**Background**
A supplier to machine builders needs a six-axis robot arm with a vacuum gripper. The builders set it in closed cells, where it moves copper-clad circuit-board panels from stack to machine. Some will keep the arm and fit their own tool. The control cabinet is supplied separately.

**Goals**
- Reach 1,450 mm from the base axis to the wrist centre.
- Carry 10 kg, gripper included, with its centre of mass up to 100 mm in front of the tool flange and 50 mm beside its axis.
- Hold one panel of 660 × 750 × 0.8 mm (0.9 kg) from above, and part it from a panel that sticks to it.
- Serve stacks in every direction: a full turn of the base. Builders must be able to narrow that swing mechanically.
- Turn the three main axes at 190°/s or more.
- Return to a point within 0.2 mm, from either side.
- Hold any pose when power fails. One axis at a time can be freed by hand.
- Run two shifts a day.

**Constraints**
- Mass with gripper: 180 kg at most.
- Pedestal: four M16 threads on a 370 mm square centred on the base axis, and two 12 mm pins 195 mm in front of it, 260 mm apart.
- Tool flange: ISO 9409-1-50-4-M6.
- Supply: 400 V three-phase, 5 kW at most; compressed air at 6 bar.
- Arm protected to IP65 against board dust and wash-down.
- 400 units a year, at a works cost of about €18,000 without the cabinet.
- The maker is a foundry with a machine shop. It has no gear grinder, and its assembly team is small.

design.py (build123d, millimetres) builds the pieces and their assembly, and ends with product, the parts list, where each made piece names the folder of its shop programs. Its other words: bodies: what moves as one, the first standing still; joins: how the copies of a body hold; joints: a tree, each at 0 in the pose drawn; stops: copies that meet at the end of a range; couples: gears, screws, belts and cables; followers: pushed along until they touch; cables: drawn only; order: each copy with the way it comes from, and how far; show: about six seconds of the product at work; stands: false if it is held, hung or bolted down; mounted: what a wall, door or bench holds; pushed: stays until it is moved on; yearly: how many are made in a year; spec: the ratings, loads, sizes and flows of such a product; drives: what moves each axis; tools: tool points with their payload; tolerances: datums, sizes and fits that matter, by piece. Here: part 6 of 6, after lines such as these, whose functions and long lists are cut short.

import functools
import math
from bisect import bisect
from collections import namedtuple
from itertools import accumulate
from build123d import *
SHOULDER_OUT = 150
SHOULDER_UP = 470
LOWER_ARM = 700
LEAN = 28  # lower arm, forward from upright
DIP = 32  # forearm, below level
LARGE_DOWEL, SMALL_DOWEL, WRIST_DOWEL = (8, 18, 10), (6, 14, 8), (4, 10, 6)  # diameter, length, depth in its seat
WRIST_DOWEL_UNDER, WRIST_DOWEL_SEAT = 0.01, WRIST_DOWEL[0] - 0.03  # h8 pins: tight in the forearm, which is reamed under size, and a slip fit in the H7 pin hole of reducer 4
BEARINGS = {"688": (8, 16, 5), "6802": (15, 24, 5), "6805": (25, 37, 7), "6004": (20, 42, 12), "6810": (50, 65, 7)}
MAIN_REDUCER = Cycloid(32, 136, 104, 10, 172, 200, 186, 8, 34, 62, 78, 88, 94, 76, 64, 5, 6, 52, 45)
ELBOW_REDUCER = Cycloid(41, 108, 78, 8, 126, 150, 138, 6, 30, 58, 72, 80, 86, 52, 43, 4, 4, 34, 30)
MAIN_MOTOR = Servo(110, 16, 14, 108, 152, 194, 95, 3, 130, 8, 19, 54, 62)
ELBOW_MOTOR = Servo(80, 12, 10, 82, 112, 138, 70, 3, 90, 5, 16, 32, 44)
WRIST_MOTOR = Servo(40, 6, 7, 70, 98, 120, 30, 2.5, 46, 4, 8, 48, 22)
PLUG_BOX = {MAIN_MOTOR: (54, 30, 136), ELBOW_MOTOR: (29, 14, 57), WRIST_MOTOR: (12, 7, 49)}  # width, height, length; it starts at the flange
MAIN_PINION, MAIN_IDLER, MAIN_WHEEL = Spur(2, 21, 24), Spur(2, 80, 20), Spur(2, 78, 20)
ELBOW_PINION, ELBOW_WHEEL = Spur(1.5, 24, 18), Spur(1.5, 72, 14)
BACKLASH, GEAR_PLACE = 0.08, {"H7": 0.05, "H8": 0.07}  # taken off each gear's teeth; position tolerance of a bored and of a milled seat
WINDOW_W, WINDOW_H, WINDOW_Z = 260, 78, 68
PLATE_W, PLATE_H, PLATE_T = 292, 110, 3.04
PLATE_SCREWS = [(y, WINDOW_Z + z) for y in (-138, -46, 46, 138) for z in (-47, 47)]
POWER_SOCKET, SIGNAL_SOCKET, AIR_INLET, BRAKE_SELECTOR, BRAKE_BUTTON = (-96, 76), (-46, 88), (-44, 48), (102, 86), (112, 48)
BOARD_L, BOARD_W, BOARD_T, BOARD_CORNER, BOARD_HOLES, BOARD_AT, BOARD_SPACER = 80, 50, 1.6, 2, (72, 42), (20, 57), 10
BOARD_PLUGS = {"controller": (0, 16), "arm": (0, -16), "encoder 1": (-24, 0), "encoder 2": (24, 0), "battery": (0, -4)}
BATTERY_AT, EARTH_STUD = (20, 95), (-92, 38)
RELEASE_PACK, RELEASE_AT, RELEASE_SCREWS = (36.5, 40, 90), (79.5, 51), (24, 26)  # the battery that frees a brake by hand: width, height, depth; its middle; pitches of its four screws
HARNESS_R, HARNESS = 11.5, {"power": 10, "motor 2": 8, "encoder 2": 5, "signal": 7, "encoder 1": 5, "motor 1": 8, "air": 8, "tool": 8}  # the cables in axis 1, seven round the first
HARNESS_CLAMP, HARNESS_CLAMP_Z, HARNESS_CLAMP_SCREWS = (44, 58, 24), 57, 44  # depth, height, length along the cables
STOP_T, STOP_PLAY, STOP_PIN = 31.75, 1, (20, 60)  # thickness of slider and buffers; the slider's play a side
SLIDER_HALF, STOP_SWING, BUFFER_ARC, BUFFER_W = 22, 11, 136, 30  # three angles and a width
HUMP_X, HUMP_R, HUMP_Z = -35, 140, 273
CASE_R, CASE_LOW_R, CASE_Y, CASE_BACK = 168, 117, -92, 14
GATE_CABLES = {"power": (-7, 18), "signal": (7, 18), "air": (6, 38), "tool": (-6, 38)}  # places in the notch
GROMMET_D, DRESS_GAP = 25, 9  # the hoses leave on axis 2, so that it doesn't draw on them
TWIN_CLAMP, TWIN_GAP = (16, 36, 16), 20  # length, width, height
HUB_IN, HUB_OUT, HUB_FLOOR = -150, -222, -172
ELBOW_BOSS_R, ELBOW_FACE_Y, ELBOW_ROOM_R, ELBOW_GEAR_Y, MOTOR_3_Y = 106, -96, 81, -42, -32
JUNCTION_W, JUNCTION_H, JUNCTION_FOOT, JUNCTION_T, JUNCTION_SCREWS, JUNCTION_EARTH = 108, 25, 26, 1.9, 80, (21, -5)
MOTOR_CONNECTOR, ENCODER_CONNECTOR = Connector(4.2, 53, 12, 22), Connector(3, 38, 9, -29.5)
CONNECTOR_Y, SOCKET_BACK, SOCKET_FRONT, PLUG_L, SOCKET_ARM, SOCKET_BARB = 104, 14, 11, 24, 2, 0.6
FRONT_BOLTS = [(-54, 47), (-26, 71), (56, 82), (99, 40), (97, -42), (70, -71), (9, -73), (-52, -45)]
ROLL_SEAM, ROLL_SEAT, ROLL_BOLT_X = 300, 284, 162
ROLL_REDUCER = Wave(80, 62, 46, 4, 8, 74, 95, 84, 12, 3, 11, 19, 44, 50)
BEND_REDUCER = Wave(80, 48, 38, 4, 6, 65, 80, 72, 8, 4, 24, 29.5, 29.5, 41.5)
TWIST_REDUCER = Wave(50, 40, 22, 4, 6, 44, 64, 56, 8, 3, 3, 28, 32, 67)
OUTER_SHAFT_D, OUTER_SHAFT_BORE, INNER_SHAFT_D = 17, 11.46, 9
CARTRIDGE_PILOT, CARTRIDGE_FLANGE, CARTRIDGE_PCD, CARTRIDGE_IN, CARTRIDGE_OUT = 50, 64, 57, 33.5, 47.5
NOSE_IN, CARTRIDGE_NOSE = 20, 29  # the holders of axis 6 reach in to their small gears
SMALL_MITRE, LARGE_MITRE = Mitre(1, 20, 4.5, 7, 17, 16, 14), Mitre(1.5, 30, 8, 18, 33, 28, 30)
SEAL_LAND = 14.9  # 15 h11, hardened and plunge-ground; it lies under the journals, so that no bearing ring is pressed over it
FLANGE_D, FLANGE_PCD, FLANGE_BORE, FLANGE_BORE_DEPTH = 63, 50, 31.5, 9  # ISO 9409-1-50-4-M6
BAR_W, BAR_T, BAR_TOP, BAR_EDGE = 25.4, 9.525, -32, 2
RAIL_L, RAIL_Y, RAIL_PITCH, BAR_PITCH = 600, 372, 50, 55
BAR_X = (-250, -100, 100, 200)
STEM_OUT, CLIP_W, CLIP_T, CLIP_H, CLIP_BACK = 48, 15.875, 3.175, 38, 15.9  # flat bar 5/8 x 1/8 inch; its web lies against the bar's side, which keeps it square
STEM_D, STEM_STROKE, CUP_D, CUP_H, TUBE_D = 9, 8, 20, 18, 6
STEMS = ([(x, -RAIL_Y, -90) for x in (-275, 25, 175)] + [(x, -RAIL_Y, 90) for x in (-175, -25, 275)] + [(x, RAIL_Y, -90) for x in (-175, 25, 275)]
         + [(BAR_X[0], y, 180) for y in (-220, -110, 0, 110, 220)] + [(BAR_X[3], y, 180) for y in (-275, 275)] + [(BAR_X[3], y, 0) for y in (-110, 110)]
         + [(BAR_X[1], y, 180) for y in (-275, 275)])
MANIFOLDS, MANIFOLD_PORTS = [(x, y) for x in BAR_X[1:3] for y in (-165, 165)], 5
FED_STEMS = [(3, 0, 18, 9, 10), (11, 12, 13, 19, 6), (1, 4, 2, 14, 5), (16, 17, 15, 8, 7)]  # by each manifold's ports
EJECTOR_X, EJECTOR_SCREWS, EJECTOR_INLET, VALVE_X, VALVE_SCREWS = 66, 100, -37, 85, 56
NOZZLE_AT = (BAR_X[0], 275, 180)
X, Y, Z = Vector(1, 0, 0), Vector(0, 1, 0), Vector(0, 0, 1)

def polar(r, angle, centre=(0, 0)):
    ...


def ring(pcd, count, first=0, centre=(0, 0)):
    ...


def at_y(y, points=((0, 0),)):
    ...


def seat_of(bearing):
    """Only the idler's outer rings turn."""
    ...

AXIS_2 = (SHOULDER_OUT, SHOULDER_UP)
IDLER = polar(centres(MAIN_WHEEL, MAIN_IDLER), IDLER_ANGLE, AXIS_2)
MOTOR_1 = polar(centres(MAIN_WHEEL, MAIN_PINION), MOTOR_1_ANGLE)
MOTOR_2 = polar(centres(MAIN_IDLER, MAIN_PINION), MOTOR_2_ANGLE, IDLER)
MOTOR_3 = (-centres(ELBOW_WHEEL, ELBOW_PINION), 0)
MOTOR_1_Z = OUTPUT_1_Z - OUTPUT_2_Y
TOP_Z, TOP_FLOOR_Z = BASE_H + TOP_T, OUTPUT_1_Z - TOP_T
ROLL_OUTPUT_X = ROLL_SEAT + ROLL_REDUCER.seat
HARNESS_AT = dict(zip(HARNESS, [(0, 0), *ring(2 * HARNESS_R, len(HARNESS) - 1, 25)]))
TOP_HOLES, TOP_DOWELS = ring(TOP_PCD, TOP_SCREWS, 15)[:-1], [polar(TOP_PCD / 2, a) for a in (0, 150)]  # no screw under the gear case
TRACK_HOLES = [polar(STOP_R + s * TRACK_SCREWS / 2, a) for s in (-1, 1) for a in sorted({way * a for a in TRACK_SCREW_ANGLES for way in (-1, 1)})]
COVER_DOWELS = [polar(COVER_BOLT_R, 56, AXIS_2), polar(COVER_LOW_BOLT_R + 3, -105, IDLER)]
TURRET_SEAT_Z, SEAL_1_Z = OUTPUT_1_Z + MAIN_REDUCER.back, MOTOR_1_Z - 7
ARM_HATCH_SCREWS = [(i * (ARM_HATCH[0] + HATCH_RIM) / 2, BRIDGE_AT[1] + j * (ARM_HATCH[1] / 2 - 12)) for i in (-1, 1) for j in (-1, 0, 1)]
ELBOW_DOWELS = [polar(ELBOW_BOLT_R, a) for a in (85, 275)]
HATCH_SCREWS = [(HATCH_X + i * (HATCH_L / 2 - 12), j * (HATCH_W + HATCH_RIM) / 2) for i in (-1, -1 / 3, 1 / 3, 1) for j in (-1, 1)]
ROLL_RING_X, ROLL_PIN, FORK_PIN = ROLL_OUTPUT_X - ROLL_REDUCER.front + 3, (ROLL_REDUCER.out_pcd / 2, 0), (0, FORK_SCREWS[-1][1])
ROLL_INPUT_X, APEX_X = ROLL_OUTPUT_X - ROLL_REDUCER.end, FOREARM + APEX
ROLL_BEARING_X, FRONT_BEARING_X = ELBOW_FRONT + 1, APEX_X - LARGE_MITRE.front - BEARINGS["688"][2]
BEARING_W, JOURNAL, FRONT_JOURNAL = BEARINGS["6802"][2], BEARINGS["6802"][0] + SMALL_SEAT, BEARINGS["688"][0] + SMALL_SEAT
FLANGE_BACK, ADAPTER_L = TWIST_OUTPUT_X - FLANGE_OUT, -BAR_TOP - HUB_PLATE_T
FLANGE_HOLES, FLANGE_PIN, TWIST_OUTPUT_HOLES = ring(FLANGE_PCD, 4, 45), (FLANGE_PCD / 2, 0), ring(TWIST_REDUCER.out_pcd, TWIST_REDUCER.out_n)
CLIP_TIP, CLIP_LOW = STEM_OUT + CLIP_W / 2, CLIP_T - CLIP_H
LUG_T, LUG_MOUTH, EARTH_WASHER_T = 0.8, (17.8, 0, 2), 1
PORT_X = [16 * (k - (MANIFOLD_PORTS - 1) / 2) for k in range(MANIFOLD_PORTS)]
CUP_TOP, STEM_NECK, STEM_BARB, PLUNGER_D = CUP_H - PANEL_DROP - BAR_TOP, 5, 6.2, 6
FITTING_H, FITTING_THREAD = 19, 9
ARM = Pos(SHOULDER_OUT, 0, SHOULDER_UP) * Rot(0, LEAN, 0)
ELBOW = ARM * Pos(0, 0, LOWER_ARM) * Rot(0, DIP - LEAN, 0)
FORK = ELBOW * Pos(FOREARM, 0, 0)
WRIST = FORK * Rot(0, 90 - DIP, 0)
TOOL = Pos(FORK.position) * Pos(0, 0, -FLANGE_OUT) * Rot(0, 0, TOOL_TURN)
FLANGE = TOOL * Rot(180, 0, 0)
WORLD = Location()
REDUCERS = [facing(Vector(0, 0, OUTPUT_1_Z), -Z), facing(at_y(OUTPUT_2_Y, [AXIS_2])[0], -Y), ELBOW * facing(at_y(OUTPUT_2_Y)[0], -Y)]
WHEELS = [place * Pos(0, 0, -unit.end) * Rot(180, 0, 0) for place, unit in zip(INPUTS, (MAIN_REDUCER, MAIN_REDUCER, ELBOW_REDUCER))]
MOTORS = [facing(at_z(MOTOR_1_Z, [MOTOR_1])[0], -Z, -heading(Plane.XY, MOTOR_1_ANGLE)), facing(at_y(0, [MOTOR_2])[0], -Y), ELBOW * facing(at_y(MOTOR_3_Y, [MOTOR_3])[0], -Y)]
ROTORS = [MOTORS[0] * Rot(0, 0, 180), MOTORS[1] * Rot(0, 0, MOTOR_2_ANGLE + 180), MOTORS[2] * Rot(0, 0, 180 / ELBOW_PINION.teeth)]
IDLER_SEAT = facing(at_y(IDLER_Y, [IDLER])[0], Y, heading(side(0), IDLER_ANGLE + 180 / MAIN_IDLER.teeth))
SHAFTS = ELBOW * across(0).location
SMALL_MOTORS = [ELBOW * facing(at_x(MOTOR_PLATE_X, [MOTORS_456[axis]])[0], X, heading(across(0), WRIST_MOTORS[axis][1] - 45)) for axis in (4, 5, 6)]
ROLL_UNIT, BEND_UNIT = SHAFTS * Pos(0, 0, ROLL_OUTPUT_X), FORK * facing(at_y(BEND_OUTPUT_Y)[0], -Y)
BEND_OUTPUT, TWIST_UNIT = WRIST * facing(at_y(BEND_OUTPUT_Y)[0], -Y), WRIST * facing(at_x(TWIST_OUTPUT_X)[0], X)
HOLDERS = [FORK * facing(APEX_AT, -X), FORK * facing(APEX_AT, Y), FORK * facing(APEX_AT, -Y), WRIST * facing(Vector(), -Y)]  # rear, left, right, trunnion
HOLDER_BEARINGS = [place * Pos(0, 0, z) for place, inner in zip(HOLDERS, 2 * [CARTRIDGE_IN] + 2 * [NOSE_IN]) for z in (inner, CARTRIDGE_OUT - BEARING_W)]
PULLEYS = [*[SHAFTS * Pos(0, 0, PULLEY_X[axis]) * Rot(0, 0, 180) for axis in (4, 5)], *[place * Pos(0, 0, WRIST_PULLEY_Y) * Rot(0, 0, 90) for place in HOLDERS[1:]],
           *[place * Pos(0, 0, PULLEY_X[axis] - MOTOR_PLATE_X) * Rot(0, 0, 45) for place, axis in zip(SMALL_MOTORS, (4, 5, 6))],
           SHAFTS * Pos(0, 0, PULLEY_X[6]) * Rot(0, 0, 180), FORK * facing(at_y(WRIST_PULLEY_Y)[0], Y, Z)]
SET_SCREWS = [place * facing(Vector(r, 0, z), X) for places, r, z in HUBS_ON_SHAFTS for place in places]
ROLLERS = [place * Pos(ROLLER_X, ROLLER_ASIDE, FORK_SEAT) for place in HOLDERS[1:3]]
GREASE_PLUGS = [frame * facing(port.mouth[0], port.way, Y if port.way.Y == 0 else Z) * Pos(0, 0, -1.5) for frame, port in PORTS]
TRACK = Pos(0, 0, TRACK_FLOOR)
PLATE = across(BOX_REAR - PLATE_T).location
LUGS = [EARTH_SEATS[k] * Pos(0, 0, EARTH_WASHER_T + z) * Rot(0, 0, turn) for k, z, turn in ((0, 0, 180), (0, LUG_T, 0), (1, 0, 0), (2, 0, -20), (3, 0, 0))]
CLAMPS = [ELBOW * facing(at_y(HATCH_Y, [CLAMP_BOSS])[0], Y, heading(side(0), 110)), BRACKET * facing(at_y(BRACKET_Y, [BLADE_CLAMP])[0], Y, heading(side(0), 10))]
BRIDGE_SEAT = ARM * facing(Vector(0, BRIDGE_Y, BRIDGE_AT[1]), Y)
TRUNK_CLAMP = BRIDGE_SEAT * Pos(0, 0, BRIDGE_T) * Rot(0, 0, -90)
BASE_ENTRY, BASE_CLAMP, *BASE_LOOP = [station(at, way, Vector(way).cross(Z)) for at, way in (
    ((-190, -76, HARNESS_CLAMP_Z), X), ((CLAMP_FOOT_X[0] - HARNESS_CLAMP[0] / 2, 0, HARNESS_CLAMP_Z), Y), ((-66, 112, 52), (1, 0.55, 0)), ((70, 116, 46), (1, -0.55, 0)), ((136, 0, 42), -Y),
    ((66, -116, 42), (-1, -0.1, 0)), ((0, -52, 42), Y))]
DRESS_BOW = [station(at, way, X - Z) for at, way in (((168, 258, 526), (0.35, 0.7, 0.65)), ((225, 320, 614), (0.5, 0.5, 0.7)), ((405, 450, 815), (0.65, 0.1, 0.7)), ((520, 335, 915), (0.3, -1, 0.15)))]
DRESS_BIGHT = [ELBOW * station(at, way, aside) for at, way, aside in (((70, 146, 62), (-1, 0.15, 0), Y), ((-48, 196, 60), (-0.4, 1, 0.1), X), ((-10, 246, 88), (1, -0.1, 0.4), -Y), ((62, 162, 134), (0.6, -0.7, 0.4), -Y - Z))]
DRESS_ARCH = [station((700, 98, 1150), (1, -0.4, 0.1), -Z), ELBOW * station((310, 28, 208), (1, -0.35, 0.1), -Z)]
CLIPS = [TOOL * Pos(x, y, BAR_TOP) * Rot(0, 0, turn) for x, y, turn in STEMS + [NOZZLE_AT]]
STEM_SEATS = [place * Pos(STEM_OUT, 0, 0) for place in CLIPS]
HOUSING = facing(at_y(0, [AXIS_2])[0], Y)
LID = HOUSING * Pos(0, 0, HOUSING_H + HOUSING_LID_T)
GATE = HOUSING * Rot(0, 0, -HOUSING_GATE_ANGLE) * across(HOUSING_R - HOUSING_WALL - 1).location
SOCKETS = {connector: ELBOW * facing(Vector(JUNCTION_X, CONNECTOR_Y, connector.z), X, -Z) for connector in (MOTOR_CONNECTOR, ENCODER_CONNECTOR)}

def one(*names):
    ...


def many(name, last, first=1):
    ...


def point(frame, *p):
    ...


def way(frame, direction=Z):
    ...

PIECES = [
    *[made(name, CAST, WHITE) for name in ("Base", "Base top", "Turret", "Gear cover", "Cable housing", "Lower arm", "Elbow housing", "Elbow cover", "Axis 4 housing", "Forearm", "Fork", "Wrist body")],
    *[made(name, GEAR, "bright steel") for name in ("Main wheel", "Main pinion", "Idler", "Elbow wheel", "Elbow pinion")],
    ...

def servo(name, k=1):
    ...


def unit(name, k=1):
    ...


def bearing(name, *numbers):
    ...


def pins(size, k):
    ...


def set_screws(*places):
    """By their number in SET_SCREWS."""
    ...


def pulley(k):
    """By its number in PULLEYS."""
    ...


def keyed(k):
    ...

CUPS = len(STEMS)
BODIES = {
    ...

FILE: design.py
    "outer shaft": one("Outer shaft", "Large mitre gear", "Large shim", "Front bearing outer", "Inner lip seal", "Shaft pulley") + set_screws(2, 11) + many("Shaft bearing inner", 2),
    "cross shaft 5": one("Bend shaft", "Large mitre gear-2", "Large shim-2") + keyed(3) + set_screws(12) + many("Shaft bearing inner", 4, 3),
    "input 5": one("Bend reducer input") + keyed(10),
    "inner shaft": one("Inner shaft", "Small mitre gear", "Small shim", "Front bearing inner") + keyed(9) + set_screws(13),
    "cross shaft 6": one("Twist shaft", "Small mitre gear-2", "Small shim-2") + keyed(4) + set_screws(14) + many("Shaft bearing inner", 6, 5),
    "wrist shaft": one("Twist shaft-2", "Small mitre gear-3", "Small shim-3") + keyed(5) + set_screws(15) + many("Shaft bearing inner", 8, 7),
    "input 6": one("Twist reducer input", "Small mitre gear-4", "Small shim-4") + set_screws(16),
    "roller 5": one("Tensioner roller"), "roller 6": one("Tensioner roller-2"),
}

HOLDER_NAMES, HOLDER_SHAFTS = many("Cartridge", 2) + one("Long cartridge", "Trunnion"), one("Outer shaft", "Bend shaft", "Twist shaft", "Twist shaft-2")
PRESSED = [
    *zip(pins("Large", 1) + pins("Large", 2) + pins("Small", 1) + pins("Small", 2) + pins("Small", 3), 2 * ["Base"] + 2 * ["Turret"] + 4 * ["Elbow housing"] + 2 * ["Adapter"]),
    *zip(pins("Large", 3) + pins("Wrist", 1) + ["Small dowel-7"], many("Main reducer output", 2) + 2 * ["Forearm"] + ["Elbow reducer output"]),
    ("Stop pin", "Stop slider"), ("Inner lip seal", "Large mitre gear"), ("Drum V ring", "Base top"), ("Roll V ring", "Roll reducer case"), ("Trunnion lip seal", "Fork"), ("Bend lip seal", "Wrist body"),
    *zip(many("Shaft lip seal", 4), HOLDER_NAMES), *[(name, "Motor plate") for name in many("Motor spacer", 3)],
    *[pair for k in (1, 2) for pair in ((f"Main cable tube-{k}", f"Main reducer output-{k}"), (f"Main lip seal-{k}", "Turret"), (f"Idler bearing outer-{k}", "Idler"))],
    ("Harness grommet", "Turret"), ("Shoulder V ring", "Main reducer output-2"), ("Elbow V ring", "Elbow reducer output"), ("Shoulder cap", "Lower arm"), ("Elbow cap", "Lower arm"),
    ("Elbow cable tube", "Elbow reducer output"), ("Elbow lip seal", "Elbow housing"), ("Tube bearing inner", "Drive tube"),
    ("Rear needle bearing", "Drive tube"), ("Front bearing inner", "Inner shaft"), ("Tail needle bearing", "Motor plate"),
    ("Trunnion bearing inner", "Trunnion"),
    *[(f"Shaft bearing inner-{k + 1}", HOLDER_SHAFTS[k // 2]) for k in range(8)],
    *zip(many("Suction cup", CUPS), many("Cup plunger", CUPS)),
]  # V-rings and cups are stretched on; lip seals are drawn as they sit, without their oversize
BONDED = [  # with retaining compound; grommet and damper with polyurethane sealant, and so each buffer at its far end
    *zip(many("Large mitre gear", 2) + many("Small mitre gear", 4), ["Outer shaft", "Bend shaft", "Inner shaft", "Twist shaft", "Twist shaft-2", "Twist reducer input"]),
    ("Tube pulley", "Drive tube"), ("Shaft pulley", "Outer shaft"), ("Trunnion bearing outer", "Fork"), ("Front bearing outer", "Large mitre gear"),
    *[(f"Shaft bearing outer-{2 * k + 1}", name) for k, name in enumerate(HOLDER_NAMES)], *[(name, "Idler axle") for name in many("Idler bearing inner", 2)],
    ("Gate grommet", "Cable housing"), ("Elbow damper", "Elbow cover"), *[(name, "Base top") for name in many("Stop buffer", 2)],
]
SNAPPED = [("Circlip", "Idler axle"), ("Grommet", "Housing lid"), *[pair for name in ("Motor", "Encoder") for pair in ((f"{name} socket", "Junction bracket"), (f"{name} plug", f"{name} socket"))]]


def hinge(name, on, moves, frame, direction=Z, travel=None):
    return {"name": name, "type": "hinge", "on": on, "moves": moves, "at": point(frame), "axis": way(frame, direction), **({"range": travel} if travel else {})}


def spins(name, on, frame):
    return hinge(name, on, name, frame)


BEND = 90 + DIP - LEAN
# The ranges are the bare arm's, and the controller ends them; axes 1 to 3 have damped stops beyond. The frame and its hoses narrow those of axes 5 and 6
JOINTS = [
    hinge("axis 1", "base", "turret", Pos(0, 0, TURRET_SEAT_Z), Z, [-180, 180]),
    hinge("axis 2", "turret", "lower arm", ARM * Pos(0, CASE_Y, 0), Y, [-105 - LEAN, 145 - LEAN]),
    hinge("axis 3", "lower arm", "elbow", ELBOW * Pos(0, ELBOW_FACE_Y, 0), Y, [-163 - BEND, 155 - BEND]),
    hinge("axis 4", "elbow", "forearm", ELBOW * Pos(ROLL_SEAM, 0, 0), X, [-270, 270]),
    hinge("axis 5", "forearm", "wrist", FORK, Y, [-145 - 90 + DIP, 145 - 90 + DIP]),
    hinge("axis 6", "wrist", "tool", TWIST_UNIT, Z, [-360, 360]),
    *[spins(f"input {k + 1}", on, WHEELS[k] * Rot(180, 0, 0)) for k, on in enumerate(("turret", "turret", "elbow"))],
    *[spins(f"rotor {k + 1}", on, place) for k, (on, place) in enumerate(zip(2 * ["turret"] + 4 * ["elbow"], MOTORS + SMALL_MOTORS))],
    spins("idler", "turret", IDLER_SEAT * Rot(180, 0, 0)), spins("input 4", "elbow", SHAFTS * Pos(0, 0, ROLL_INPUT_X)),
    spins("outer shaft", "forearm", HOLDER_BEARINGS[0]), spins("inner shaft", "forearm", HOLDERS[0] * Pos(0, 0, LARGE_MITRE.front)),
    spins("cross shaft 5", "forearm", HOLDER_BEARINGS[2]), spins("cross shaft 6", "forearm", HOLDER_BEARINGS[4]), spins("wrist shaft", "wrist", HOLDER_BEARINGS[6]),
    spins("input 5", "forearm", BEND_UNIT * Rot(180, 0, 0)), spins("input 6", "wrist", TWIST_UNIT), spins("roller 5", "forearm", ROLLERS[0]), spins("roller 6", "forearm", ROLLERS[1]),
    hinge("stop slider", "base", "stop slider", TRACK * Pos(0, 0, STOP_T / 2), Z, [-STOP_SWING, STOP_SWING]),
    {**hinge("selector", "base", "selector", PLATE * Pos(*BRAKE_SELECTOR, 0), Z, [0, 180]), "holds_by": one("Brake selector", "Brake selector knob")},
    *[{"name": f"cup {k}", "type": "slide", "on": "tool", "moves": f"cup {k}", "at": point(place, 0, 0, CLIP_LOW), "axis": way(place), "range": [0, STEM_STROKE], "holds_by": "load"}
      for k, place in enumerate(STEM_SEATS[:-1], 1)],
]


def reduced(follows, drive, name, k, ratio):
    return {"follows": follows, "drive": drive, "ratio": ratio, "between": [f"{name} input-{k}", f"{name} output-{k}"], "unit": True}


def geared(follows, drive, pair, ratio=-1):
    return {"follows": follows, "drive": drive, "ratio": ratio, "between": one(*pair)}


def belted(follows, drive, pair, belt, **more):
    return {"follows": follows, "drive": drive, "between": one(*pair), "belt": belt, **more}


# Each wrist train is given for its own axis. Motor 5 also turns with axis 4, and motor 6 with axes 4 and 5, which the controller adds
COUPLES = [
    reduced("input 1", "axis 1", "Main reducer", 1, MAIN_REDUCER.ratio), geared("rotor 1", "input 1", ("Main pinion", "Main wheel"), -MAIN_WHEEL.teeth / MAIN_PINION.teeth),
    reduced("input 2", "axis 2", "Main reducer", 2, -MAIN_REDUCER.ratio), geared("idler", "input 2", ("Idler", "Main wheel-2"), -MAIN_WHEEL.teeth / MAIN_IDLER.teeth),
    geared("rotor 2", "idler", ("Main pinion-2", "Idler"), -MAIN_IDLER.teeth / MAIN_PINION.teeth),
    reduced("input 3", "axis 3", "Elbow reducer", 1, ELBOW_REDUCER.ratio), geared("rotor 3", "input 3", ("Elbow pinion", "Elbow wheel"), -ELBOW_WHEEL.teeth / ELBOW_PINION.teeth),
    reduced("input 4", "axis 4", "Roll reducer", 1, -ROLL_REDUCER.ratio), belted("rotor 4", "input 4", (pulley(6), pulley(1)), "Roll belt-1"),
    reduced("input 5", "axis 5", "Bend reducer", 1, -BEND_REDUCER.ratio), belted("cross shaft 5", "input 5", (pulley(3), pulley(10)), "Fork belt-1"),
    geared("outer shaft", "cross shaft 5", ("Large mitre gear", "Large mitre gear-2")), belted("rotor 5", "outer shaft", (pulley(7), pulley(2)), "Motor belt-1"),
    reduced("input 6", "axis 6", "Twist reducer", 1, -TWIST_REDUCER.ratio), geared("wrist shaft", "input 6", ("Small mitre gear-3", "Small mitre gear-4")),
    belted("cross shaft 6", "wrist shaft", (pulley(4), pulley(5)), "Fork belt-2"), geared("inner shaft", "cross shaft 6", ("Small mitre gear", "Small mitre gear-2")),
    belted("rotor 6", "inner shaft", (pulley(8), pulley(9)), "Motor belt-2"),
    belted("roller 5", "cross shaft 5", ("Tensioner roller", pulley(3)), "Fork belt-1", crossed=True), belted("roller 6", "cross shaft 6", ("Tensioner roller-2", pulley(4)), "Fork belt-2", crossed=True),
]


def drive(axis, motor, k, rated, peak, speed, **more):
    return {"joint": f"axis {axis}", "by": [f"{motor} stator-{k}", f"{motor} rotor-{k}"], "rated": rated, "peak": peak, "speed": speed, "brake": True, **more}


DRIVES = [drive(1, "Main motor", 1, 600, 1400, 250), drive(2, "Main motor", 2, 600, 1400, 250), drive(3, "Elbow motor", 1, 230, 500, 215), drive(4, "Wrist motor", 1, 32, 74, 365),
          drive(5, "Wrist motor", 2, 26, 74, 380, **{"with": "axis 4"}), drive(6, "Wrist motor", 3, 16, 34, 700, **{"with": "axis 5"})]


def put(names, frame=None, direction=Z, travel=60):
    names = one(names) if isinstance(names, str) and names[0] != "@" else [names] if isinstance(names, str) else names
    return {"put": names, **({"from": way(frame, direction), "travel": travel} if frame else {})}


def aside(name, steps, frame, direction, travel):
    return [{"group": name, "steps": steps}, put(f"@{name}", frame, direction, travel)]


def wound(name):
    """An endless belt is hung slack on its flanged pulley. The plain one then slides into its other end from the side, with motor or roller drawn back"""
    return {"put": [name], "in_place": "wound"}


def geared_reducer(name, k, frame, screw_names):
    dowel = f"Large dowel-{k + 4}" if name == "Main" else "Small dowel-7"
    return [put(unit(f"{name} reducer", k)), put(dowel, frame, Z, 20), put(f"{name} cable tube-{k}", frame, Z, 170), put(f"{name} wheel-{k}", frame, -Z, 90), put(screw_names, frame, -Z, 70)]


def geared_motor(name, k, frame):
    return [put(servo(f"{name} motor", k) + [f"{name} motor rotor-{k}"]), put(f"{name} key-{k}", frame, X, 20), *[put(f"{name} {part}-{k}", frame, Z, 40) for part in ("pinion", "end washer", "end screw")]]


def set_on(name, k, frame, direction=Z, travel=50):
    """A pulley or mitre gear, then its set screw."""
    return [put(name, frame, direction, travel), put(set_screws(k), SET_SCREWS[k - 1], Z, 14)]


def key_on(k, frame, direction):
    """A key, its pulley, and the set screw over it."""
    return [put(f"Pulley key-{k - 2}", PULLEYS[k - 1], X, 4), *set_on(pulley(k), k, frame, direction)]


def holder(k):
    """A cartridge or the trunnion with its seal; the shaft with one bearing on it, and the second bearing from the other side."""
    place, first = HOLDERS[k], Z if k == 0 else -Z
    bearings = (2 * k + 2, 2 * k + 1) if k == 0 else (2 * k + 1, 2 * k + 2)
    shaft = [put(HOLDER_SHAFTS[k]), put(bearing("Shaft bearing", bearings[0]), place, -Z if k < 2 else Z, 45)]
    return [put(HOLDER_NAMES[k]), put(f"Shaft lip seal-{k + 1}", place, Z, 20), *aside(f"shaft {k + 1}", shaft, place, first, 50), put(bearing("Shaft bearing", bearings[1]), place, -first, 20)]


def twist_holder(k):
    return [*holder(k), put(f"Small shim-{k}", HOLDERS[k], -Z, 20), *set_on(f"Small mitre gear-{k}", k + 12, HOLDERS[k], -Z, 20)]


def wrist_motor(k):
    """With its pulley on, it passes through the motor plate and the nut strip into its belt."""
    steps = [put(servo("Wrist motor", k) + [f"Wrist motor rotor-{k}"]), *key_on(k + 5, ELBOW, X)]
    return [put(f"Nut strip-{k}", SMALL_MOTORS[k - 1] * Rot(0, 0, 45), X, 70), *aside(f"motor {k + 3}", steps, ELBOW, -X, 60)]


def bracketed(bar, coordinate, at):
    """A bar of the suction frame with its stem brackets."""
    on_it = [k for k, stem in enumerate(STEMS + [NOZZLE_AT]) if stem[coordinate] == at]
    return [put(bar), *[put(f"Stem bracket-{k + 1}", CLIPS[k], -X, 75) for k in on_it], *([put([f"Stem bracket screw-{k + 1}" for k in on_it], TOOL)] if on_it else [])]


def plugged(name, first, place):
    """The two plugs of a gear room."""
    return [put(f"{name}-{first + k}", GREASE_PLUGS[place + k], Z, 20) for k in (0, 1)]


CONNECTOR_STEPS = [
    put("Connector plate"), put(one("Power socket", "Signal socket", "Air inlet", "Brake release button"), PLATE, -Z), put(many("Socket screw", 8), PLATE, -Z), put(one("Panel nut", "Inlet nut", "Brake selector"), PLATE),
    put("Selector nut", PLATE, -Z), put("Brake selector knob", PLATE, -Z), put(many("Board spacer", 4), PLATE), put(one("Encoder board", "Battery"), PLATE), put(many("Board screw", 4) + many("Battery screw", 2), PLATE),
    put("Release battery", PLATE), put(many("Release screw", 4), PLATE, -Z),
    put("Earth stud", PLATE, -Z), *[put(name, PLATE) for name in ("Earth washer", "Earth lug", "Earth lug-2", "Earth nut")]]
TURRET_STEPS = [
    put("Turret"), put(pins("Large", 2), WORLD, -Y), put("Main lip seal", WORLD, -Z, 120), put("Main lip seal-2", WORLD, Y, 20),
    *aside("reducer 1", geared_reducer("Main", 1, REDUCERS[0], many("Main wheel screw", 6)), WORLD, -Z, 130), put(many("Main case screw", 8), WORLD, -Z),
    *aside("base top", [put("Base top"), put(many("Stop buffer", 2) + one("Drum V ring"), WORLD), *aside("slider", [put("Stop slider"), put("Stop pin", WORLD)], WORLD, Z, 60),
                        put("Track cover", WORLD), put(many("Track screw", len(TRACK_HOLES)), WORLD)], WORLD, -Z, 90),
    *[put(name, WORLD, -Z, 190) for name in ("Main liner", "Main pressure plate", many("Main output screw", 8), "Earth washer-2", "Earth lug-3", "Earth screw", "Clamp bracket", many("Clamp bracket screw", 2))],
    put(one("Harness grommet", "Eye bolt"), WORLD, Z, 30), *plugged("Grease plug", 1, 0)]
COVER_STEPS = [
    put("Gear cover"), put("Idler axle", WORLD, Y), put(many("Axle screw", 4), WORLD, Y, 90),
    *aside("reducer 2", geared_reducer("Main", 2, REDUCERS[1], many("Main wheel screw", 12, 7)), WORLD, Y, 140), put(many("Main case screw", 16, 9), WORLD, Y, 90),
    *aside("idler", [put("Idler"), put(bearing("Idler bearing", 1), WORLD, -Y, 30), put(bearing("Idler bearing", 2), WORLD, Y, 30)], WORLD, Y, 70), put("Circlip", WORLD, Y, 20)]
ELBOW_STEPS = [
    put("Elbow housing"), put(pins("Small", 1), WORLD, -Y), put(pins("Small", 2), ELBOW, X), put("Elbow lip seal", WORLD, -Y, 80), *plugged("Grease plug", 3, 2),
    *aside("elbow cover", [put("Elbow cover"), *aside("reducer 3", geared_reducer("Elbow", 1, REDUCERS[2], many("Elbow wheel screw", 4)), WORLD, Y, 80), put(many("Elbow case screw", 8), WORLD, Y)], WORLD, -Y, 90),
    put(many("Elbow cover screw", 6) + one("Elbow damper"), WORLD, -Y), put("Elbow V ring", WORLD, -Y, 40),
    *aside("motor 3", geared_motor("Elbow", 1, ROTORS[2]), WORLD, Y, 200), put(many("Elbow motor screw", 4), WORLD, Y, 170)]
FORK_STEPS = [
    put("Fork"), put("Trunnion lip seal", WORLD, -Y, 40), *plugged("Grease plug", 5, 4),
    *aside("shafts", [*holder(0), put("Large shim", ELBOW, X, 20), *set_on("Large mitre gear", 11, ELBOW, X, 30), put("Inner lip seal", ELBOW, X, 20), put(bearing("Front bearing"), ELBOW, X, 20),
                      put("Inner shaft", ELBOW, -X, 350), put("Small shim", ELBOW, X, 20), *set_on("Small mitre gear", 13, ELBOW, X, 20)], ELBOW, -X, 60), put(many("Cartridge screw", 4), ELBOW, -X),
    *aside("left cartridge", [*holder(1), put("Large shim-2", WORLD, -Y, 20), *set_on("Large mitre gear-2", 12, WORLD, -Y, 30)], WORLD, Y, 60),
    put(many("Cartridge screw", 8, 5), WORLD, Y),
    *aside("right cartridge", twist_holder(2), WORLD, -Y, 70), put(many("Cartridge screw", 12, 9), WORLD, -Y)]
# Both dowels are pressed into the loose forearm: the fork's while it stands on its rear face, then the reducer's with its floor on a post through the front bore
PINNED_FOREARM_STEPS = [put("Forearm"), put("Wrist dowel-2", ELBOW, X, 20), put("Wrist dowel", ELBOW, -X, 20)]
FOREARM_STEPS = [
    put("Axis 4 housing"), put(bearing("Tube bearing"), ELBOW, -X, 20),
    *aside("reducer 4", [put(unit("Roll reducer")), put("Drive tube", ELBOW, -X, 20), put(many("Drive tube screw", 4), ELBOW, -X, 120), put("Rear needle bearing", ELBOW, -X, 20)], ELBOW, X, 180),
    put(many("Roll case screw", 12), ELBOW, X), put("Roll V ring", ELBOW, X, 20), *aside("pinned forearm", PINNED_FOREARM_STEPS, ELBOW, X, 20), put(many("Forearm washer", 8), ELBOW, X, 140),
    put(many("Forearm screw", 8), ELBOW, X, 140), *aside("fork", FORK_STEPS, ELBOW, X, 340), put(many("Fork screw", 4), ELBOW, X, 30),
    *set_on("Tube pulley", 1, ELBOW, -X), wound("Roll belt-1"), *set_on("Shaft pulley", 2, ELBOW, -X), wound("Motor belt-1"), *key_on(9, ELBOW, -X), wound("Motor belt-2"),
    *aside("motor plate", [put("Motor plate"), put(many("Motor spacer", 3) + one("Tail needle bearing"), ELBOW, X, 20)], ELBOW, -X, 60), put(many("Motor plate screw", 3), ELBOW, -X),
    *[step for k in (1, 2, 3) for step in wrist_motor(k)], put(many("Wrist motor screw", 6), ELBOW, -X, 140)]
WRIST_STEPS = [
    put("Wrist body"), put("Bend lip seal", WORLD, Y, 20), *plugged("Wrist grease plug", 1, 6),
    *aside("reducer 6", [put(unit("Twist reducer")), put("Small shim-4", WRIST, -X, 20), *set_on("Small mitre gear-4", 16, WRIST, -X, 20)], WRIST, X, 60), put(many("Twist case screw", 8), WRIST, X),
    put("Tool flange", WRIST, X, 20), put(many("Flange screw", 6), WRIST, X)]
FRAME_STEPS = [
    {"group": "near rail", "steps": bracketed("End rail-1", 1, -RAIL_Y)}, put("@near rail"),
    *[step for k, x in enumerate(BAR_X) for step in aside(f"bar {k + 1}", bracketed(f"Long bar-{k + 1}", 0, x), TOOL, Z, 60)], *aside("far rail", bracketed("End rail-2", 1, RAIL_Y), TOOL, Y, 70),
    put(many("Rail screw", 8), TOOL, -Y), put(many("Rail screw", 16, 9), TOOL, Y), put(one("Hub plate") + many("Manifold", 4), TOOL),
    put(many("Hub screw", 4) + many("Manifold screw", 8) + many("Ejector", 2) + one("Blow valve"), TOOL), put(many("Ejector screw with thread lock", 4) + many("Valve screw", 2), TOOL),
    *[put(one(f"Cup stem-{k}", f"Cup plunger-{k}"), TOOL, -Z) for k in range(1, CUPS + 1)], put(one("Blow hose", "Blow nozzle"), CLIPS[-1], X, 30),
    put(many("Cup valve", CUPS) + one("Push in fitting"), TOOL), put(many("Suction cup", CUPS), TOOL, -Z, 20),
    *aside("adapter", [put("Adapter"), put("Small dowel-5", TOOL), put("Small dowel-6", TOOL, -Z)], TOOL, Z, 60), put(many("Adapter screw", 2), TOOL, -Z)]
# The bridge goes in lengthwise through the arm's window, and is turned onto its seats
ARM_STEPS = [
    put("Lower arm"), {**put("Harness bridge", WORLD, Y, 100), "turn": {"at": point(BRIDGE_SEAT), "axis": way(WORLD, Y), "angle": 90}}, put(many("Bridge screw", 2) + many("Blanking screw", 2), WORLD, -Y)]
JUNCTION_STEPS = [put("Junction bracket"), put(one("Motor socket", "Encoder socket"), ELBOW, X, 30)]
# The harness is drawn in once the liners are in, and before its clamps, the cable housing, the caps and the covers go on. Its contacts are latched into their housings afterwards,
# and its three grommets are closed round it
ORDER = [
    put("Base"), put(pins("Large", 1), WORLD), *aside("turret", TURRET_STEPS, WORLD, Z, 80), put(many("Base screw", len(TOP_HOLES)), WORLD),
    *aside("gear cover", COVER_STEPS, WORLD, -Y, 200), put(many("Gear cover screw", 12) + many("Shoulder damper", 2) + one("Filler plug", "Drain plug", "Small eye bolt", "Blanking screw-3"), WORLD, -Y),
    put(many("Damper screw", 2), WORLD, -Y),
    *aside("motor 1", geared_motor("Main", 1, ROTORS[0]), WORLD, Z, 80), put(many("Main motor screw", 4), WORLD, Z, 40),
    *aside("motor 2", geared_motor("Main", 2, ROTORS[1]), WORLD, Y, 80), put(many("Main motor screw", 8, 5), WORLD, Y, 40),
    put("Shoulder V ring", WORLD, -Y, 40), *aside("lower arm", ARM_STEPS, WORLD, -Y, 40),
    *[put(name, WORLD, -Y, 240) for name in ("Main liner-2", "Main pressure plate-2", many("Main output screw", 16, 9))], put("Arm pad", ARM, X), put("Pad screw", ARM, X),
    *aside("elbow", ELBOW_STEPS, WORLD, Y, 60),
    *[put(name, WORLD, -Y, 210) for name in ("Elbow liner", "Elbow pressure plate", many("Elbow output screw", 8), "Earth washer-3", "Earth lug-4", "Arm earth screw")],
    *aside("forearm", FOREARM_STEPS, ELBOW, X, 190),
    *[{"put": [f"Front screw-{k + 1}"], "path": [[110 * v for v in way(ELBOW, X)], [2 * v for v in way(ELBOW, Vector(0, *at))]]} for k, at in enumerate(FRONT_BOLTS)],
    *aside("wrist", WRIST_STEPS, ELBOW, X, 110), put(unit("Bend reducer"), WORLD, Y), put(many("Bend case screw", 8), WORLD, Y),
    *aside("trunnion", twist_holder(3) + [put(bearing("Trunnion bearing"), WORLD, -Y, 30)], WORLD, -Y, 70), put(many("Trunnion screw", 6), WORLD, -Y, 100),
    *key_on(3, WORLD, Y), *key_on(10, WORLD, Y), *key_on(4, WORLD, -Y), *key_on(5, WORLD, -Y),
    wound("Fork belt-1"), wound("Fork belt-2"), *[put(names, ROLLERS[k - 1], Z, 30) for k in (1, 2) for names in (one(f"Tensioner hub-{k}", f"Tensioner roller-{k}"), f"Tensioner screw-{k}")],
    put("Fork cover", WORLD, Y), put("Fork cover-2", WORLD, -Y), put(many("Fork cover screw", 6), WORLD, Y), put(many("Fork cover screw", 12, 7), WORLD, -Y),
    {"put": one("Harness clamp"), "path": [[-60, 0, 0], [0, 0, WINDOW_Z - HARNESS_CLAMP_Z], [-240, 0, 0]]}, put(many("Harness clamp screw", 2), WORLD, -X, 280),
    *[put(name, WORLD, Y, 100) for name in ("Trunk clamp", "Clamp screw-2", "Arm cover", many("Arm cover screw", len(ARM_HATCH_SCREWS)))], put(one("Shoulder cap", "Elbow cap"), WORLD, -Y, 30),
    *aside("cable housing", [put("Cable housing"), put("Gate grommet", WORLD, -Y, 80), put("Housing plug", WORLD, X)], WORLD, Y, 220), put(many("Housing screw", 4) + one("Housing lid"), WORLD, Y, 30),
    put(many("Lid screw", 4) + one("Grommet"), WORLD, Y, 30),
    *[put(name, WORLD, Y) for name in ("Earth washer-4", "Earth lug-5", "Earth screw-2")], *aside("junction", JUNCTION_STEPS, WORLD, Y, 60), put(many("Junction screw", 2), WORLD, Y),
    {"put": one("Motor plug", "Encoder plug"), "path": [way(ELBOW, 14 * X), [0, 40, 0]]}, put("Service cover", WORLD, Y),
    put(many("Service cover screw", len(HATCH_SCREWS)), WORLD, Y), *aside("connector plate", CONNECTOR_STEPS, WORLD, -X, 60), put(many("Plate screw", len(PLATE_SCREWS)), WORLD, -X),
    put("Hose bracket", ELBOW), put(many("Bracket screw with thread lock", 2), ELBOW), put(many("Hose clamp", 2), WORLD, Y), put(one("Clamp screw", "Blade screw"), WORLD, Y), put("Blade nut", WORLD, -Y, 20),
    *aside("frame", FRAME_STEPS, TOOL, -Z, 80), put(many("Tool screw", 4), TOOL, -Z), put("Panel", TOOL, -Z, 30),
    {"put": many("Cable tie", 2), "in_place": "tied"},
]


def lead(d, finish, *stops):
    """A cable through stops (body, frame, point, direction)."""
    return {"d": d, "finish": finish, "through": [[body, point(frame, *p), way(frame, Vector(direction).normalized())] for body, frame, p, direction in stops]}


def up_axis_1(start, name):
    """From the inside of the connector plate through the clamp, the loose turn and the bore of axis 1."""
    x, y = HARNESS_AT[name]
    return [("base", PLATE, start, Z), ("base", BASE_ENTRY, (x, y, 0), Z), *[("base", BASE_CLAMP, (x, y, end * HARNESS_CLAMP[2] / 2), Z) for end in (-1, 1)],
            *[("base", place, (x, y, 0), Z) for place in BASE_LOOP], ("base", WORLD, (x, y, TOP_FLOOR_Z), Z), ("turret", WORLD, (x, y, HUMP_Z + 1), Z)]


def through_gate(name):
    return "turret", GATE, (*GATE_CABLES[name], 0), -Z


def harness(finish, start, name, *stops):
    return lead(HARNESS[name], finish, *up_axis_1(start, name), *stops)


def clamped(body, place, s):
    """Into and out of one side of a twin clamp."""
    return [(body, place, (end * TWIN_CLAMP[0] / 2, s * TWIN_GAP / 2, TWIN_CLAMP[2] / 2), X) for end in (-1, 1)]


def in_elbow(*stops):
    return [("elbow", ELBOW, at, direction) for at, direction in stops]


def through_axis_3(x, z):
    return [("lower arm", ARM, (x, HUB_FLOOR + 6, LOWER_ARM + z), Y), ("elbow", ELBOW, (x, MOTOR_3_Y, z), Y)]


def up_the_arm(x):
    """From the cable housing through axis 2 and the lower arm."""
    channel = -196
    return [("turret", WORLD, (SHOULDER_OUT - 28 + x, 46, SHOULDER_UP - 28 - x), (1, 0, 1)), ("turret", ARM, (x, 3, 0), -Y), ("lower arm", ARM, (x, HUB_FLOOR + 10, 0), -Y), ("lower arm", ARM, (x, channel, 36), Z),
            *clamped("lower arm", TRUNK_CLAMP, math.copysign(1, x)), ("lower arm", ARM, (x, channel - 1, LOWER_ARM - 32), Z), *through_axis_3(x, 0)]


def trunk_plug(connector):
    return "elbow", SOCKETS[connector], (0, 0, JUNCTION_T + SOCKET_FRONT + PLUG_L), -Z


def socket_poles(connector, k):
    """The k-th of four groups of six poles, at the rear of a socket."""
    return "elbow", SOCKETS[connector], ((2.5 - k) * 3 * connector.pitch, 0, -SOCKET_BACK), -Z


def power_plug(body, place, motor, entry):
    """Where a lead enters a motor's plug: at its side (x) or its rear (z)."""
    width, height, length = PLUG_BOX[motor]
    return body, place, (-width / 2 * entry.X, (motor.side + height) / 2, -motor.flange - length / 2 * (1 + entry.Z)), entry


def encoder_plug(body, place, motor, entry):
    return body, place, (-0.126 * motor.side * entry.X, (0.52 - 0.055 * entry.Y) * motor.side, -motor.brake - 10 - 8 * entry.Z), entry


def board_plug(name):
    return BOARD_AT[0] + BOARD_PLUGS[name][0], BOARD_AT[1] + BOARD_PLUGS[name][1], PLATE_T + BOARD_SPACER + BOARD_T


def loop(d, finish, start, end, out=34):
    """A short lead behind the connector plate."""
    middle = ((start[0] + end[0]) / 2, (start[1] + end[1]) / 2, max(start[2], end[2]) + out)
    return lead(d, finish, ("base", PLATE, start, Z), ("base", PLATE, middle, (end[0] - start[0], end[1] - start[1], 0)), ("base", PLATE, end, -Z))


def dress(s, ejector_y):
    """From the cable housing's grommet, outside the arm, over the wrist to an ejector."""
    offset, ejector_x = s * DRESS_GAP / 2, s * EJECTOR_X
    return [("turret", HOUSING, (offset, 0, 120), Z), ("turret", LID, (offset, 0, 3), Z), *[("lower arm", place, (offset, 0, 0), Z) for place in DRESS_BOW],
            ("elbow", CLAMPS[0], (-66, offset, 36), (0.6, 0, -0.8)), *clamped("elbow", CLAMPS[0], s), *[("elbow", place, (offset, 0, 0), Z) for place in DRESS_BIGHT],
            *[(body, place, (offset, 0, 0), Z) for body, place in zip(("elbow", "forearm"), DRESS_ARCH)], *clamped("forearm", CLAMPS[1], s),
            ("tool", ELBOW, (670, -17, 168 - offset), (0.9, 0, -0.5)), ("tool", TOOL, ((ejector_x + 70) / 2, -118, 92), ((ejector_x - 70) / 200, 0.6, -0.7)), ("tool", TOOL, (ejector_x, ejector_y, 42 - ADAPTER_L), -Z)]


def air_tube(start, end, rise=42):
    """A white tube that leaves and enters upright ports on the suction frame."""
    a, b = Vector(start), Vector(end)
    span = math.dist(start[:2], end[:2])
    on = Vector(b.X - a.X, b.Y - a.Y, 0) / span
    middle = [((a + b) / 2 + Z * rise, on)] if span < 190 else [(a + on * 27 + Z * rise, on), (a + on * 78 + Z * 8, on - Z * 0.5), (b - on * 78 + Z * 16, on + Z * 0.5), (b - on * 27 + Z * rise, on)]
    return lead(TUBE_D, TUBE, *[("tool", TOOL, tuple(p), direction) for p, direction in [(a, Z), *middle, (b, -Z)]])


def fitting_top(x, y, turn):
    return *polar(STEM_OUT, turn, (x, y)), BAR_TOP + CLIP_T + FITTING_H

# Supplies, all but the release battery's from the controller's cabinet, which fuses them, and whose stop circuit cuts the drives and lets the brakes fall in:
#   motor power, 3 x 400 V from one servo amplifier an axis, 15 A peak on axes 1 and 2 (two pins a phase), 7 A on axis 3, 2 A on axes 4 to 6: power socket, motor leads and arm power trunk
#   protective earth: power socket, earth stud and base top; a core and a screen in each motor lead and in the trunk earth the motors, and through them turret and elbow;
#     a lead from the elbow's shelf earths the lower arm
#   brakes, 24 V, 3 A in all: a pair in each motor lead, each on a contact of its own of the brake relay, with a diode behind it that keeps the release battery out of the cabinet, and a suppressor across the coil;
#     by hand, 1 A from the release battery, through the guarded button and the selector (off, axes 1 to 6) in series, so that one brake at most is free, and only while the button is held
#   encoders, 5 V, 0.9 A, and 3.6 V from the battery: signal socket, encoder board, encoder leads and arm signal trunk; RS-485 data go back to the amplifiers
#   ejector valves, vacuum switches and blow valve, 24 V, 0.4 A, from the controller's I/O: signal socket and tool cable
#   air, 6 bar: inlet, air hose, both ejectors, blow valve and nozzle; vacuum, 0.6 bar: ejectors, manifolds, one tube and one valve a cup
# A lead of several cores is drawn as one cable that ends on its socket or plug
POWER, SIGNAL, EARTH, TUBE = "#d9761c plastic", "#3c8a4a plastic", "#b4c424 plastic", "#ece6d8 plastic"
POWER_PINS, SIGNAL_PINS = [(*p, 16) for p in ring(20, 4, 0, POWER_SOCKET)], [(*p, 16) for p in ring(9, 2, 0, SIGNAL_SOCKET)]
CABLES = [
    harness(POWER, POWER_PINS[0], "motor 1", ("turret", MOTORS[0], (92, 44, -62), (-0.3, 0.8, -0.5)), power_plug("turret", MOTORS[0], MAIN_MOTOR, -X)),
    harness(SIGNAL, board_plug("encoder 1"), "encoder 1", ("turret", MOTORS[0], (78, 40, -128), (-0.3, 0.4, -0.9)), encoder_plug("turret", MOTORS[0], MAIN_MOTOR, -X)),
    harness(POWER, POWER_PINS[1], "motor 2", ("turret", WORLD, (48, 44, 312), (0.8, 0.6, 0.1)), power_plug("turret", MOTORS[1], MAIN_MOTOR, X)),
    harness(SIGNAL, board_plug("encoder 2"), "encoder 2", ("turret", WORLD, (40, 52, 298), (0.75, 0.65, 0)), encoder_plug("turret", MOTORS[1], MAIN_MOTOR, X)),
    harness(POWER, POWER_PINS[2], "power", through_gate("power"), *up_the_arm(3.7),
            *in_elbow(((19, 15, -35), (0.5, 0.4, -1)), ((54, 43, -72), (1, 0.8, -0.4)), ((114, 95, -24), (0, 0.2, 1))), trunk_plug(MOTOR_CONNECTOR)),
    harness(SIGNAL, board_plug("arm"), "signal", through_gate("signal"), *up_the_arm(-5.2),
            *in_elbow(((7, 11, -31), (0.5, 0.6, -1)), ((45, 39, -78), (1, 0.6, -0.6)), ((100, 90, -57), (-0.1, 0.7, 1))), trunk_plug(ENCODER_CONNECTOR)),
    harness("black rubber", (*AIR_INLET, 20), "air", through_gate("air"), *dress(-1, EJECTOR_INLET)),
    harness("black rubber", SIGNAL_PINS[0], "tool", through_gate("tool"), *dress(1, -24)),
    lead(3, EARTH, ("base", PLATE, (*POWER_SOCKET, 16), Z), ("base", PLATE, (-110, 57, 44), (-1, -1.4, 0)), ("base", PLATE, (-122, EARTH_STUD[1], 18), -Z), ("base", LUGS[0], LUG_MOUTH, -X)),
    lead(3, EARTH, ("base", LUGS[1], LUG_MOUTH, X), ("base", PLATE, (-62, EARTH_STUD[1], 19), Z), ("base", WORLD, (-220, -75, 90), (1, 0, 0.1)), ("base", LUGS[2], LUG_MOUTH, -X)),
    lead(3, EARTH, ("lower arm", LUGS[3], LUG_MOUTH, X), ("lower arm", ARM, (24, -190, LOWER_ARM + 10), (-0.2, -1, -0.3)), ("lower arm", ARM, (11, -200, LOWER_ARM + 7), -X),
         ("lower arm", ARM, (-1, -187, LOWER_ARM + 7), Y), *through_axis_3(-1, 7),
         *in_elbow(((-11, 13, 3), (-0.3, 1, -0.1)), ((-18, 42, -1), (-0.2, 1, -0.1)), ((-19, 66, -3), (0.1, 1, -0.1))), ("elbow", LUGS[4], LUG_MOUTH, -X)),
    loop(6, SIGNAL, SIGNAL_PINS[1], board_plug("controller")), loop(3, "red plastic", (*BATTERY_AT, PLATE_T + 17), board_plug("battery"), 20),
    lead(3, "red plastic", ("base", PLATE, (RELEASE_AT[0] + RELEASE_PACK[0] / 2, BRAKE_BUTTON[1] - 4.3, 60), X), ("base", PLATE, (*polar(4.3, -90, BRAKE_BUTTON), 20), -Z)),
    loop(4, "black rubber", (*BRAKE_BUTTON, 20), (*polar(8, -90, BRAKE_SELECTOR), 20), 18), loop(6, "black rubber", (*BRAKE_SELECTOR, 20), POWER_PINS[3], 60),
    lead(6, POWER, socket_poles(MOTOR_CONNECTOR, 4), *in_elbow(((-21, 95, 43), (-1, -0.5, 0.1))), power_plug("elbow", MOTORS[2], ELBOW_MOTOR, Z)),
    lead(4, SIGNAL, socket_poles(ENCODER_CONNECTOR, 4), *in_elbow(((-25, 96, 16), (-0.8, -0.2, 1))), encoder_plug("elbow", MOTORS[2], ELBOW_MOTOR, -X)),
    lead(4, POWER, socket_poles(MOTOR_CONNECTOR, 1), *in_elbow(((-4, 85, -4), (-0.1, -1, -0.7))), power_plug("elbow", SMALL_MOTORS[0], WRIST_MOTOR, Z)),
    lead(4, POWER, socket_poles(MOTOR_CONNECTOR, 2), *in_elbow(((-3, 87, 26), (0, -1, 0.6))), power_plug("elbow", SMALL_MOTORS[1], WRIST_MOTOR, Z)),
    lead(4, POWER, socket_poles(MOTOR_CONNECTOR, 3), *in_elbow(((-12, 79, 49), (-0.2, -1, 0.8)), ((1, 33, 79), (0.7, -1, 0.5))), power_plug("elbow", SMALL_MOTORS[2], WRIST_MOTOR, Z)),
    lead(3, SIGNAL, socket_poles(ENCODER_CONNECTOR, 1), encoder_plug("elbow", SMALL_MOTORS[0], WRIST_MOTOR, -Y)),
    lead(3, SIGNAL, socket_poles(ENCODER_CONNECTOR, 2), *in_elbow(((-9, 105, -5), (-0.2, -0.2, 1))), encoder_plug("elbow", SMALL_MOTORS[1], WRIST_MOTOR, -X)),
    lead(3, SIGNAL, socket_poles(ENCODER_CONNECTOR, 3), *in_elbow(((-24, 100, 15), (0.2, 0, 1)), ((-11, 43, 76), (0.1, -1, 0.5))), encoder_plug("elbow", SMALL_MOTORS[2], WRIST_MOTOR, -X)),
    *[lead(d, finish, ("tool", TOOL, (10 - EJECTOR_X, y, 12 - ADAPTER_L), (1, y / 36, 0)), ("tool", TOOL, (0, 1.5 * y, 12 - ADAPTER_L), X), ("tool", TOOL, (EJECTOR_X - 10, y, 12 - ADAPTER_L), (1, -y / 36, 0)))
      for d, finish, y in ((TUBE_D, TUBE, -30), (4, "black rubber", 30))],
    *[lead(TUBE_D, TUBE, ("tool", TOOL, (math.copysign(EJECTOR_X, x), math.copysign(42, y), 16 - ADAPTER_L), (0, y, 0)), ("tool", TOOL, (x, y - math.copysign(46, y), BAR_TOP + 15), (0, y, 0))) for x, y in MANIFOLDS],
    *[air_tube(fitting_top(*STEMS[k]), (x, y + port, BAR_TOP + 28)) for (x, y), fed in zip(MANIFOLDS, FED_STEMS) for k, port in zip(fed, PORT_X)],
    air_tube((EJECTOR_X, EJECTOR_INLET, 42 - ADAPTER_L), (VALVE_X, 4, 42 - ADAPTER_L), 23),
    lead(TUBE_D, TUBE, *[("tool", TOOL, p, direction) for p, direction in (((VALVE_X, 16, 42 - ADAPTER_L), Z), ((80, 42, 42), (-0.2, 1, 0)), ((40, 170, 6), (-0.5, 1, 0)), ((-100, 246, 8), (-1, 0.1, 0)),
                                                                           ((-268, 270, 20), (-1, 0.15, 0)), (fitting_top(*NOZZLE_AT), -Z))]),
    lead(3, "black rubber", ("tool", TOOL, (EJECTOR_X, 24, 36 - ADAPTER_L), Z), ("tool", TOOL, (74, 7, 57 - ADAPTER_L), (0.5, -1, 0.1)), ("tool", TOOL, (VALVE_X, -14, 42 - ADAPTER_L), -Z)),
]


def gear_seats(*seats):
    """The bores and dowel holes that set the centre distances of spur gears."""
    return {"general": "ISO 2768-mK", "features": [{"at": point(WORLD, *at), "d": d, "size": size, "position": GEAR_PLACE[size]} for at, d, size in seats]}


def fits(*features):
    """Diameters about a turned piece's axis: (z, diameter, size), and the roughness of a seal's land."""
    return {"general": "ISO 2768-mK", "features": [{"at": [0, 0, z], "d": d, "size": size, **({"ra": ra[0]} if ra else {})} for z, d, size, *ra in features]}


def journals(start, along=lambda z: z):
    """Two journals k5, and the land between them."""
    inner, outer = start + BEARING_W / 2, CARTRIDGE_OUT - BEARING_W / 2
    return fits((along(inner), JOURNAL, "js5"), (along(outer), JOURNAL, "js5"), (along(outer - BEARING_W), SEAL_LAND, "js8", 0.4))


def seats(start):
    return fits(*[(z, seat_of("6802"), "JS7") for z in (start + BEARING_W / 2, CARTRIDGE_OUT - BEARING_W / 2)])


product = {
    "name": "Six-axis robot arm with vacuum gripper for copper-clad panels",
    "yearly": 400,
    "pieces": {name: entry for group in PIECES for name, entry in group.items()},
    "bodies": BODIES,
    "joins": [[*one(*pair), how] for how, pairs in (("press", PRESSED), ("glue", BONDED), ("snap", SNAPPED)) for pair in pairs],
    "joints": JOINTS,
    "stops": [{"joint": "stop slider", "at": s * STOP_SWING, "between": ["Stop slider-1", f"Stop buffer-{k}"]} for s, k in ((-1, 1), (1, 2))],
    "followers": [{"joint": "stop slider", "between": one("Stop pin", "Turret"), "pushed": True}],
    "couples": COUPLES,
    "drives": DRIVES,
    "tools": [{"on": "Tool flange-1", "at": point(FLANGE), "payload_kg": 10}],
    "cables": CABLES,
    "order": ORDER,
    "show": [
        {"move": {"axis 2": -18, "axis 3": 4, "axis 5": 14}, "seconds": 0.8},
        {"move": {"axis 1": -80, "axis 6": -70}, "seconds": 1.2},
        {"move": {"axis 2": 22, "axis 3": -14, "axis 5": -8}, "seconds": 0.9},
        {"move": {"axis 2": -12, "axis 3": -8, "axis 5": 20}, "seconds": 0.8},
        {"move": {"axis 1": 105, "axis 3": -40, "axis 4": 70, "axis 5": -35, "axis 6": 60}, "seconds": 1.6},
        {"move": {"axis 1": 0, "axis 2": 0, "axis 3": 0, "axis 4": 0, "axis 5": 0, "axis 6": 0}, "seconds": 1.3},
    ],
    "stands": False,
    "mounted": ["Base-1"],
    "spec": {
        "grams": 157000,  # an estimate: 151 kg for the arm, and the suction frame with its panel
        "volts": 400, "watts": 5000, "ip": 65,
        "flows": [{"of": "air", "bar": 0.6, "in": point(STEM_SEATS[0], 0, 0, CUP_TOP - CUP_H + 2), "out": point(STEM_SEATS[0], 0, 0, CLIP_T + FITTING_H - 2), "bore": 2.5}],  # the vacuum of one cup
    },
    "tolerances": {
        "Turret": gear_seats(((0, 0, TURRET_SEAT_Z + 6), MAIN_REDUCER.body_d, "H8"), ((*MOTOR_1, MOTOR_1_Z - 5), MAIN_MOTOR.pilot_d, "H7"), (at_y(-5, [MOTOR_2])[0], MAIN_MOTOR.pilot_d, "H7"),
                             *[(at, LARGE_DOWEL[0], "H7") for at in at_y(CASE_Y + 5, COVER_DOWELS)]),
        "Gear cover": gear_seats((at_y(CASE_Y - 12, [AXIS_2])[0], MAIN_REDUCER.body_d, "H8"), (at_y(CASE_Y - 3, [IDLER])[0], BEARINGS["6004"][0], "H7"), (at_y(CASE_Y - 4, COVER_DOWELS)[0], LARGE_DOWEL[0], "H7")),
        "Elbow housing": gear_seats((at_y(MOTOR_3_Y - 2, [MOTOR_3])[0], ELBOW_MOTOR.pilot_d, "H7"), *[(at, SMALL_DOWEL[0], "H7") for at in at_y(ELBOW_FACE_Y + 4, ELBOW_DOWELS)]),
        "Elbow cover": gear_seats((Y * (ELBOW_FACE_Y - 12), ELBOW_REDUCER.body_d, "H8"), (at_y(ELBOW_FACE_Y - 4, ELBOW_DOWELS)[0], SMALL_DOWEL[0], "H7")),
        "Forearm": {"datums": [[ROLL_OUTPUT_X, -ROLL_PIN[0], 0], [ROLL_OUTPUT_X - 1, ROLL_REDUCER.out_d / 2, 0], [ROLL_OUTPUT_X + 3, ROLL_PIN[0], WRIST_DOWEL_SEAT / 2]],
                    "features": [{"at": [ROLL_OUTPUT_X + 3, *ROLL_PIN], "d": WRIST_DOWEL_SEAT, "size": "H7", "position": 0.02}]},
        "Bend shaft": journals(CARTRIDGE_IN), "Twist shaft": journals(NOSE_IN), "Outer shaft": journals(CARTRIDGE_IN, lambda z: APEX_X - z),
        "Inner shaft": fits((FRONT_BEARING_X + 2, FRONT_JOURNAL, "js5"), (FRONT_BEARING_X - 2, INNER_SHAFT_D, "h8", 0.4)),
        "Cartridge": seats(CARTRIDGE_IN), "Long cartridge": seats(NOSE_IN), "Trunnion": seats(NOSE_IN),
        "Tool flange": {"general": "ISO 2768-mK", "features": [{"at": [0, 0, -4], "d": FLANGE_BORE, "size": "H7"}, {"at": [*FLANGE_PIN, -3], "d": 6, "size": "H7", "position": 0.03}]},
        "Adapter": {"general": "ISO 2768-mK", "features": [{"at": [*FLANGE_PIN, 3], "d": 6, "size": "H7", "position": 0.03}]},
    },
}
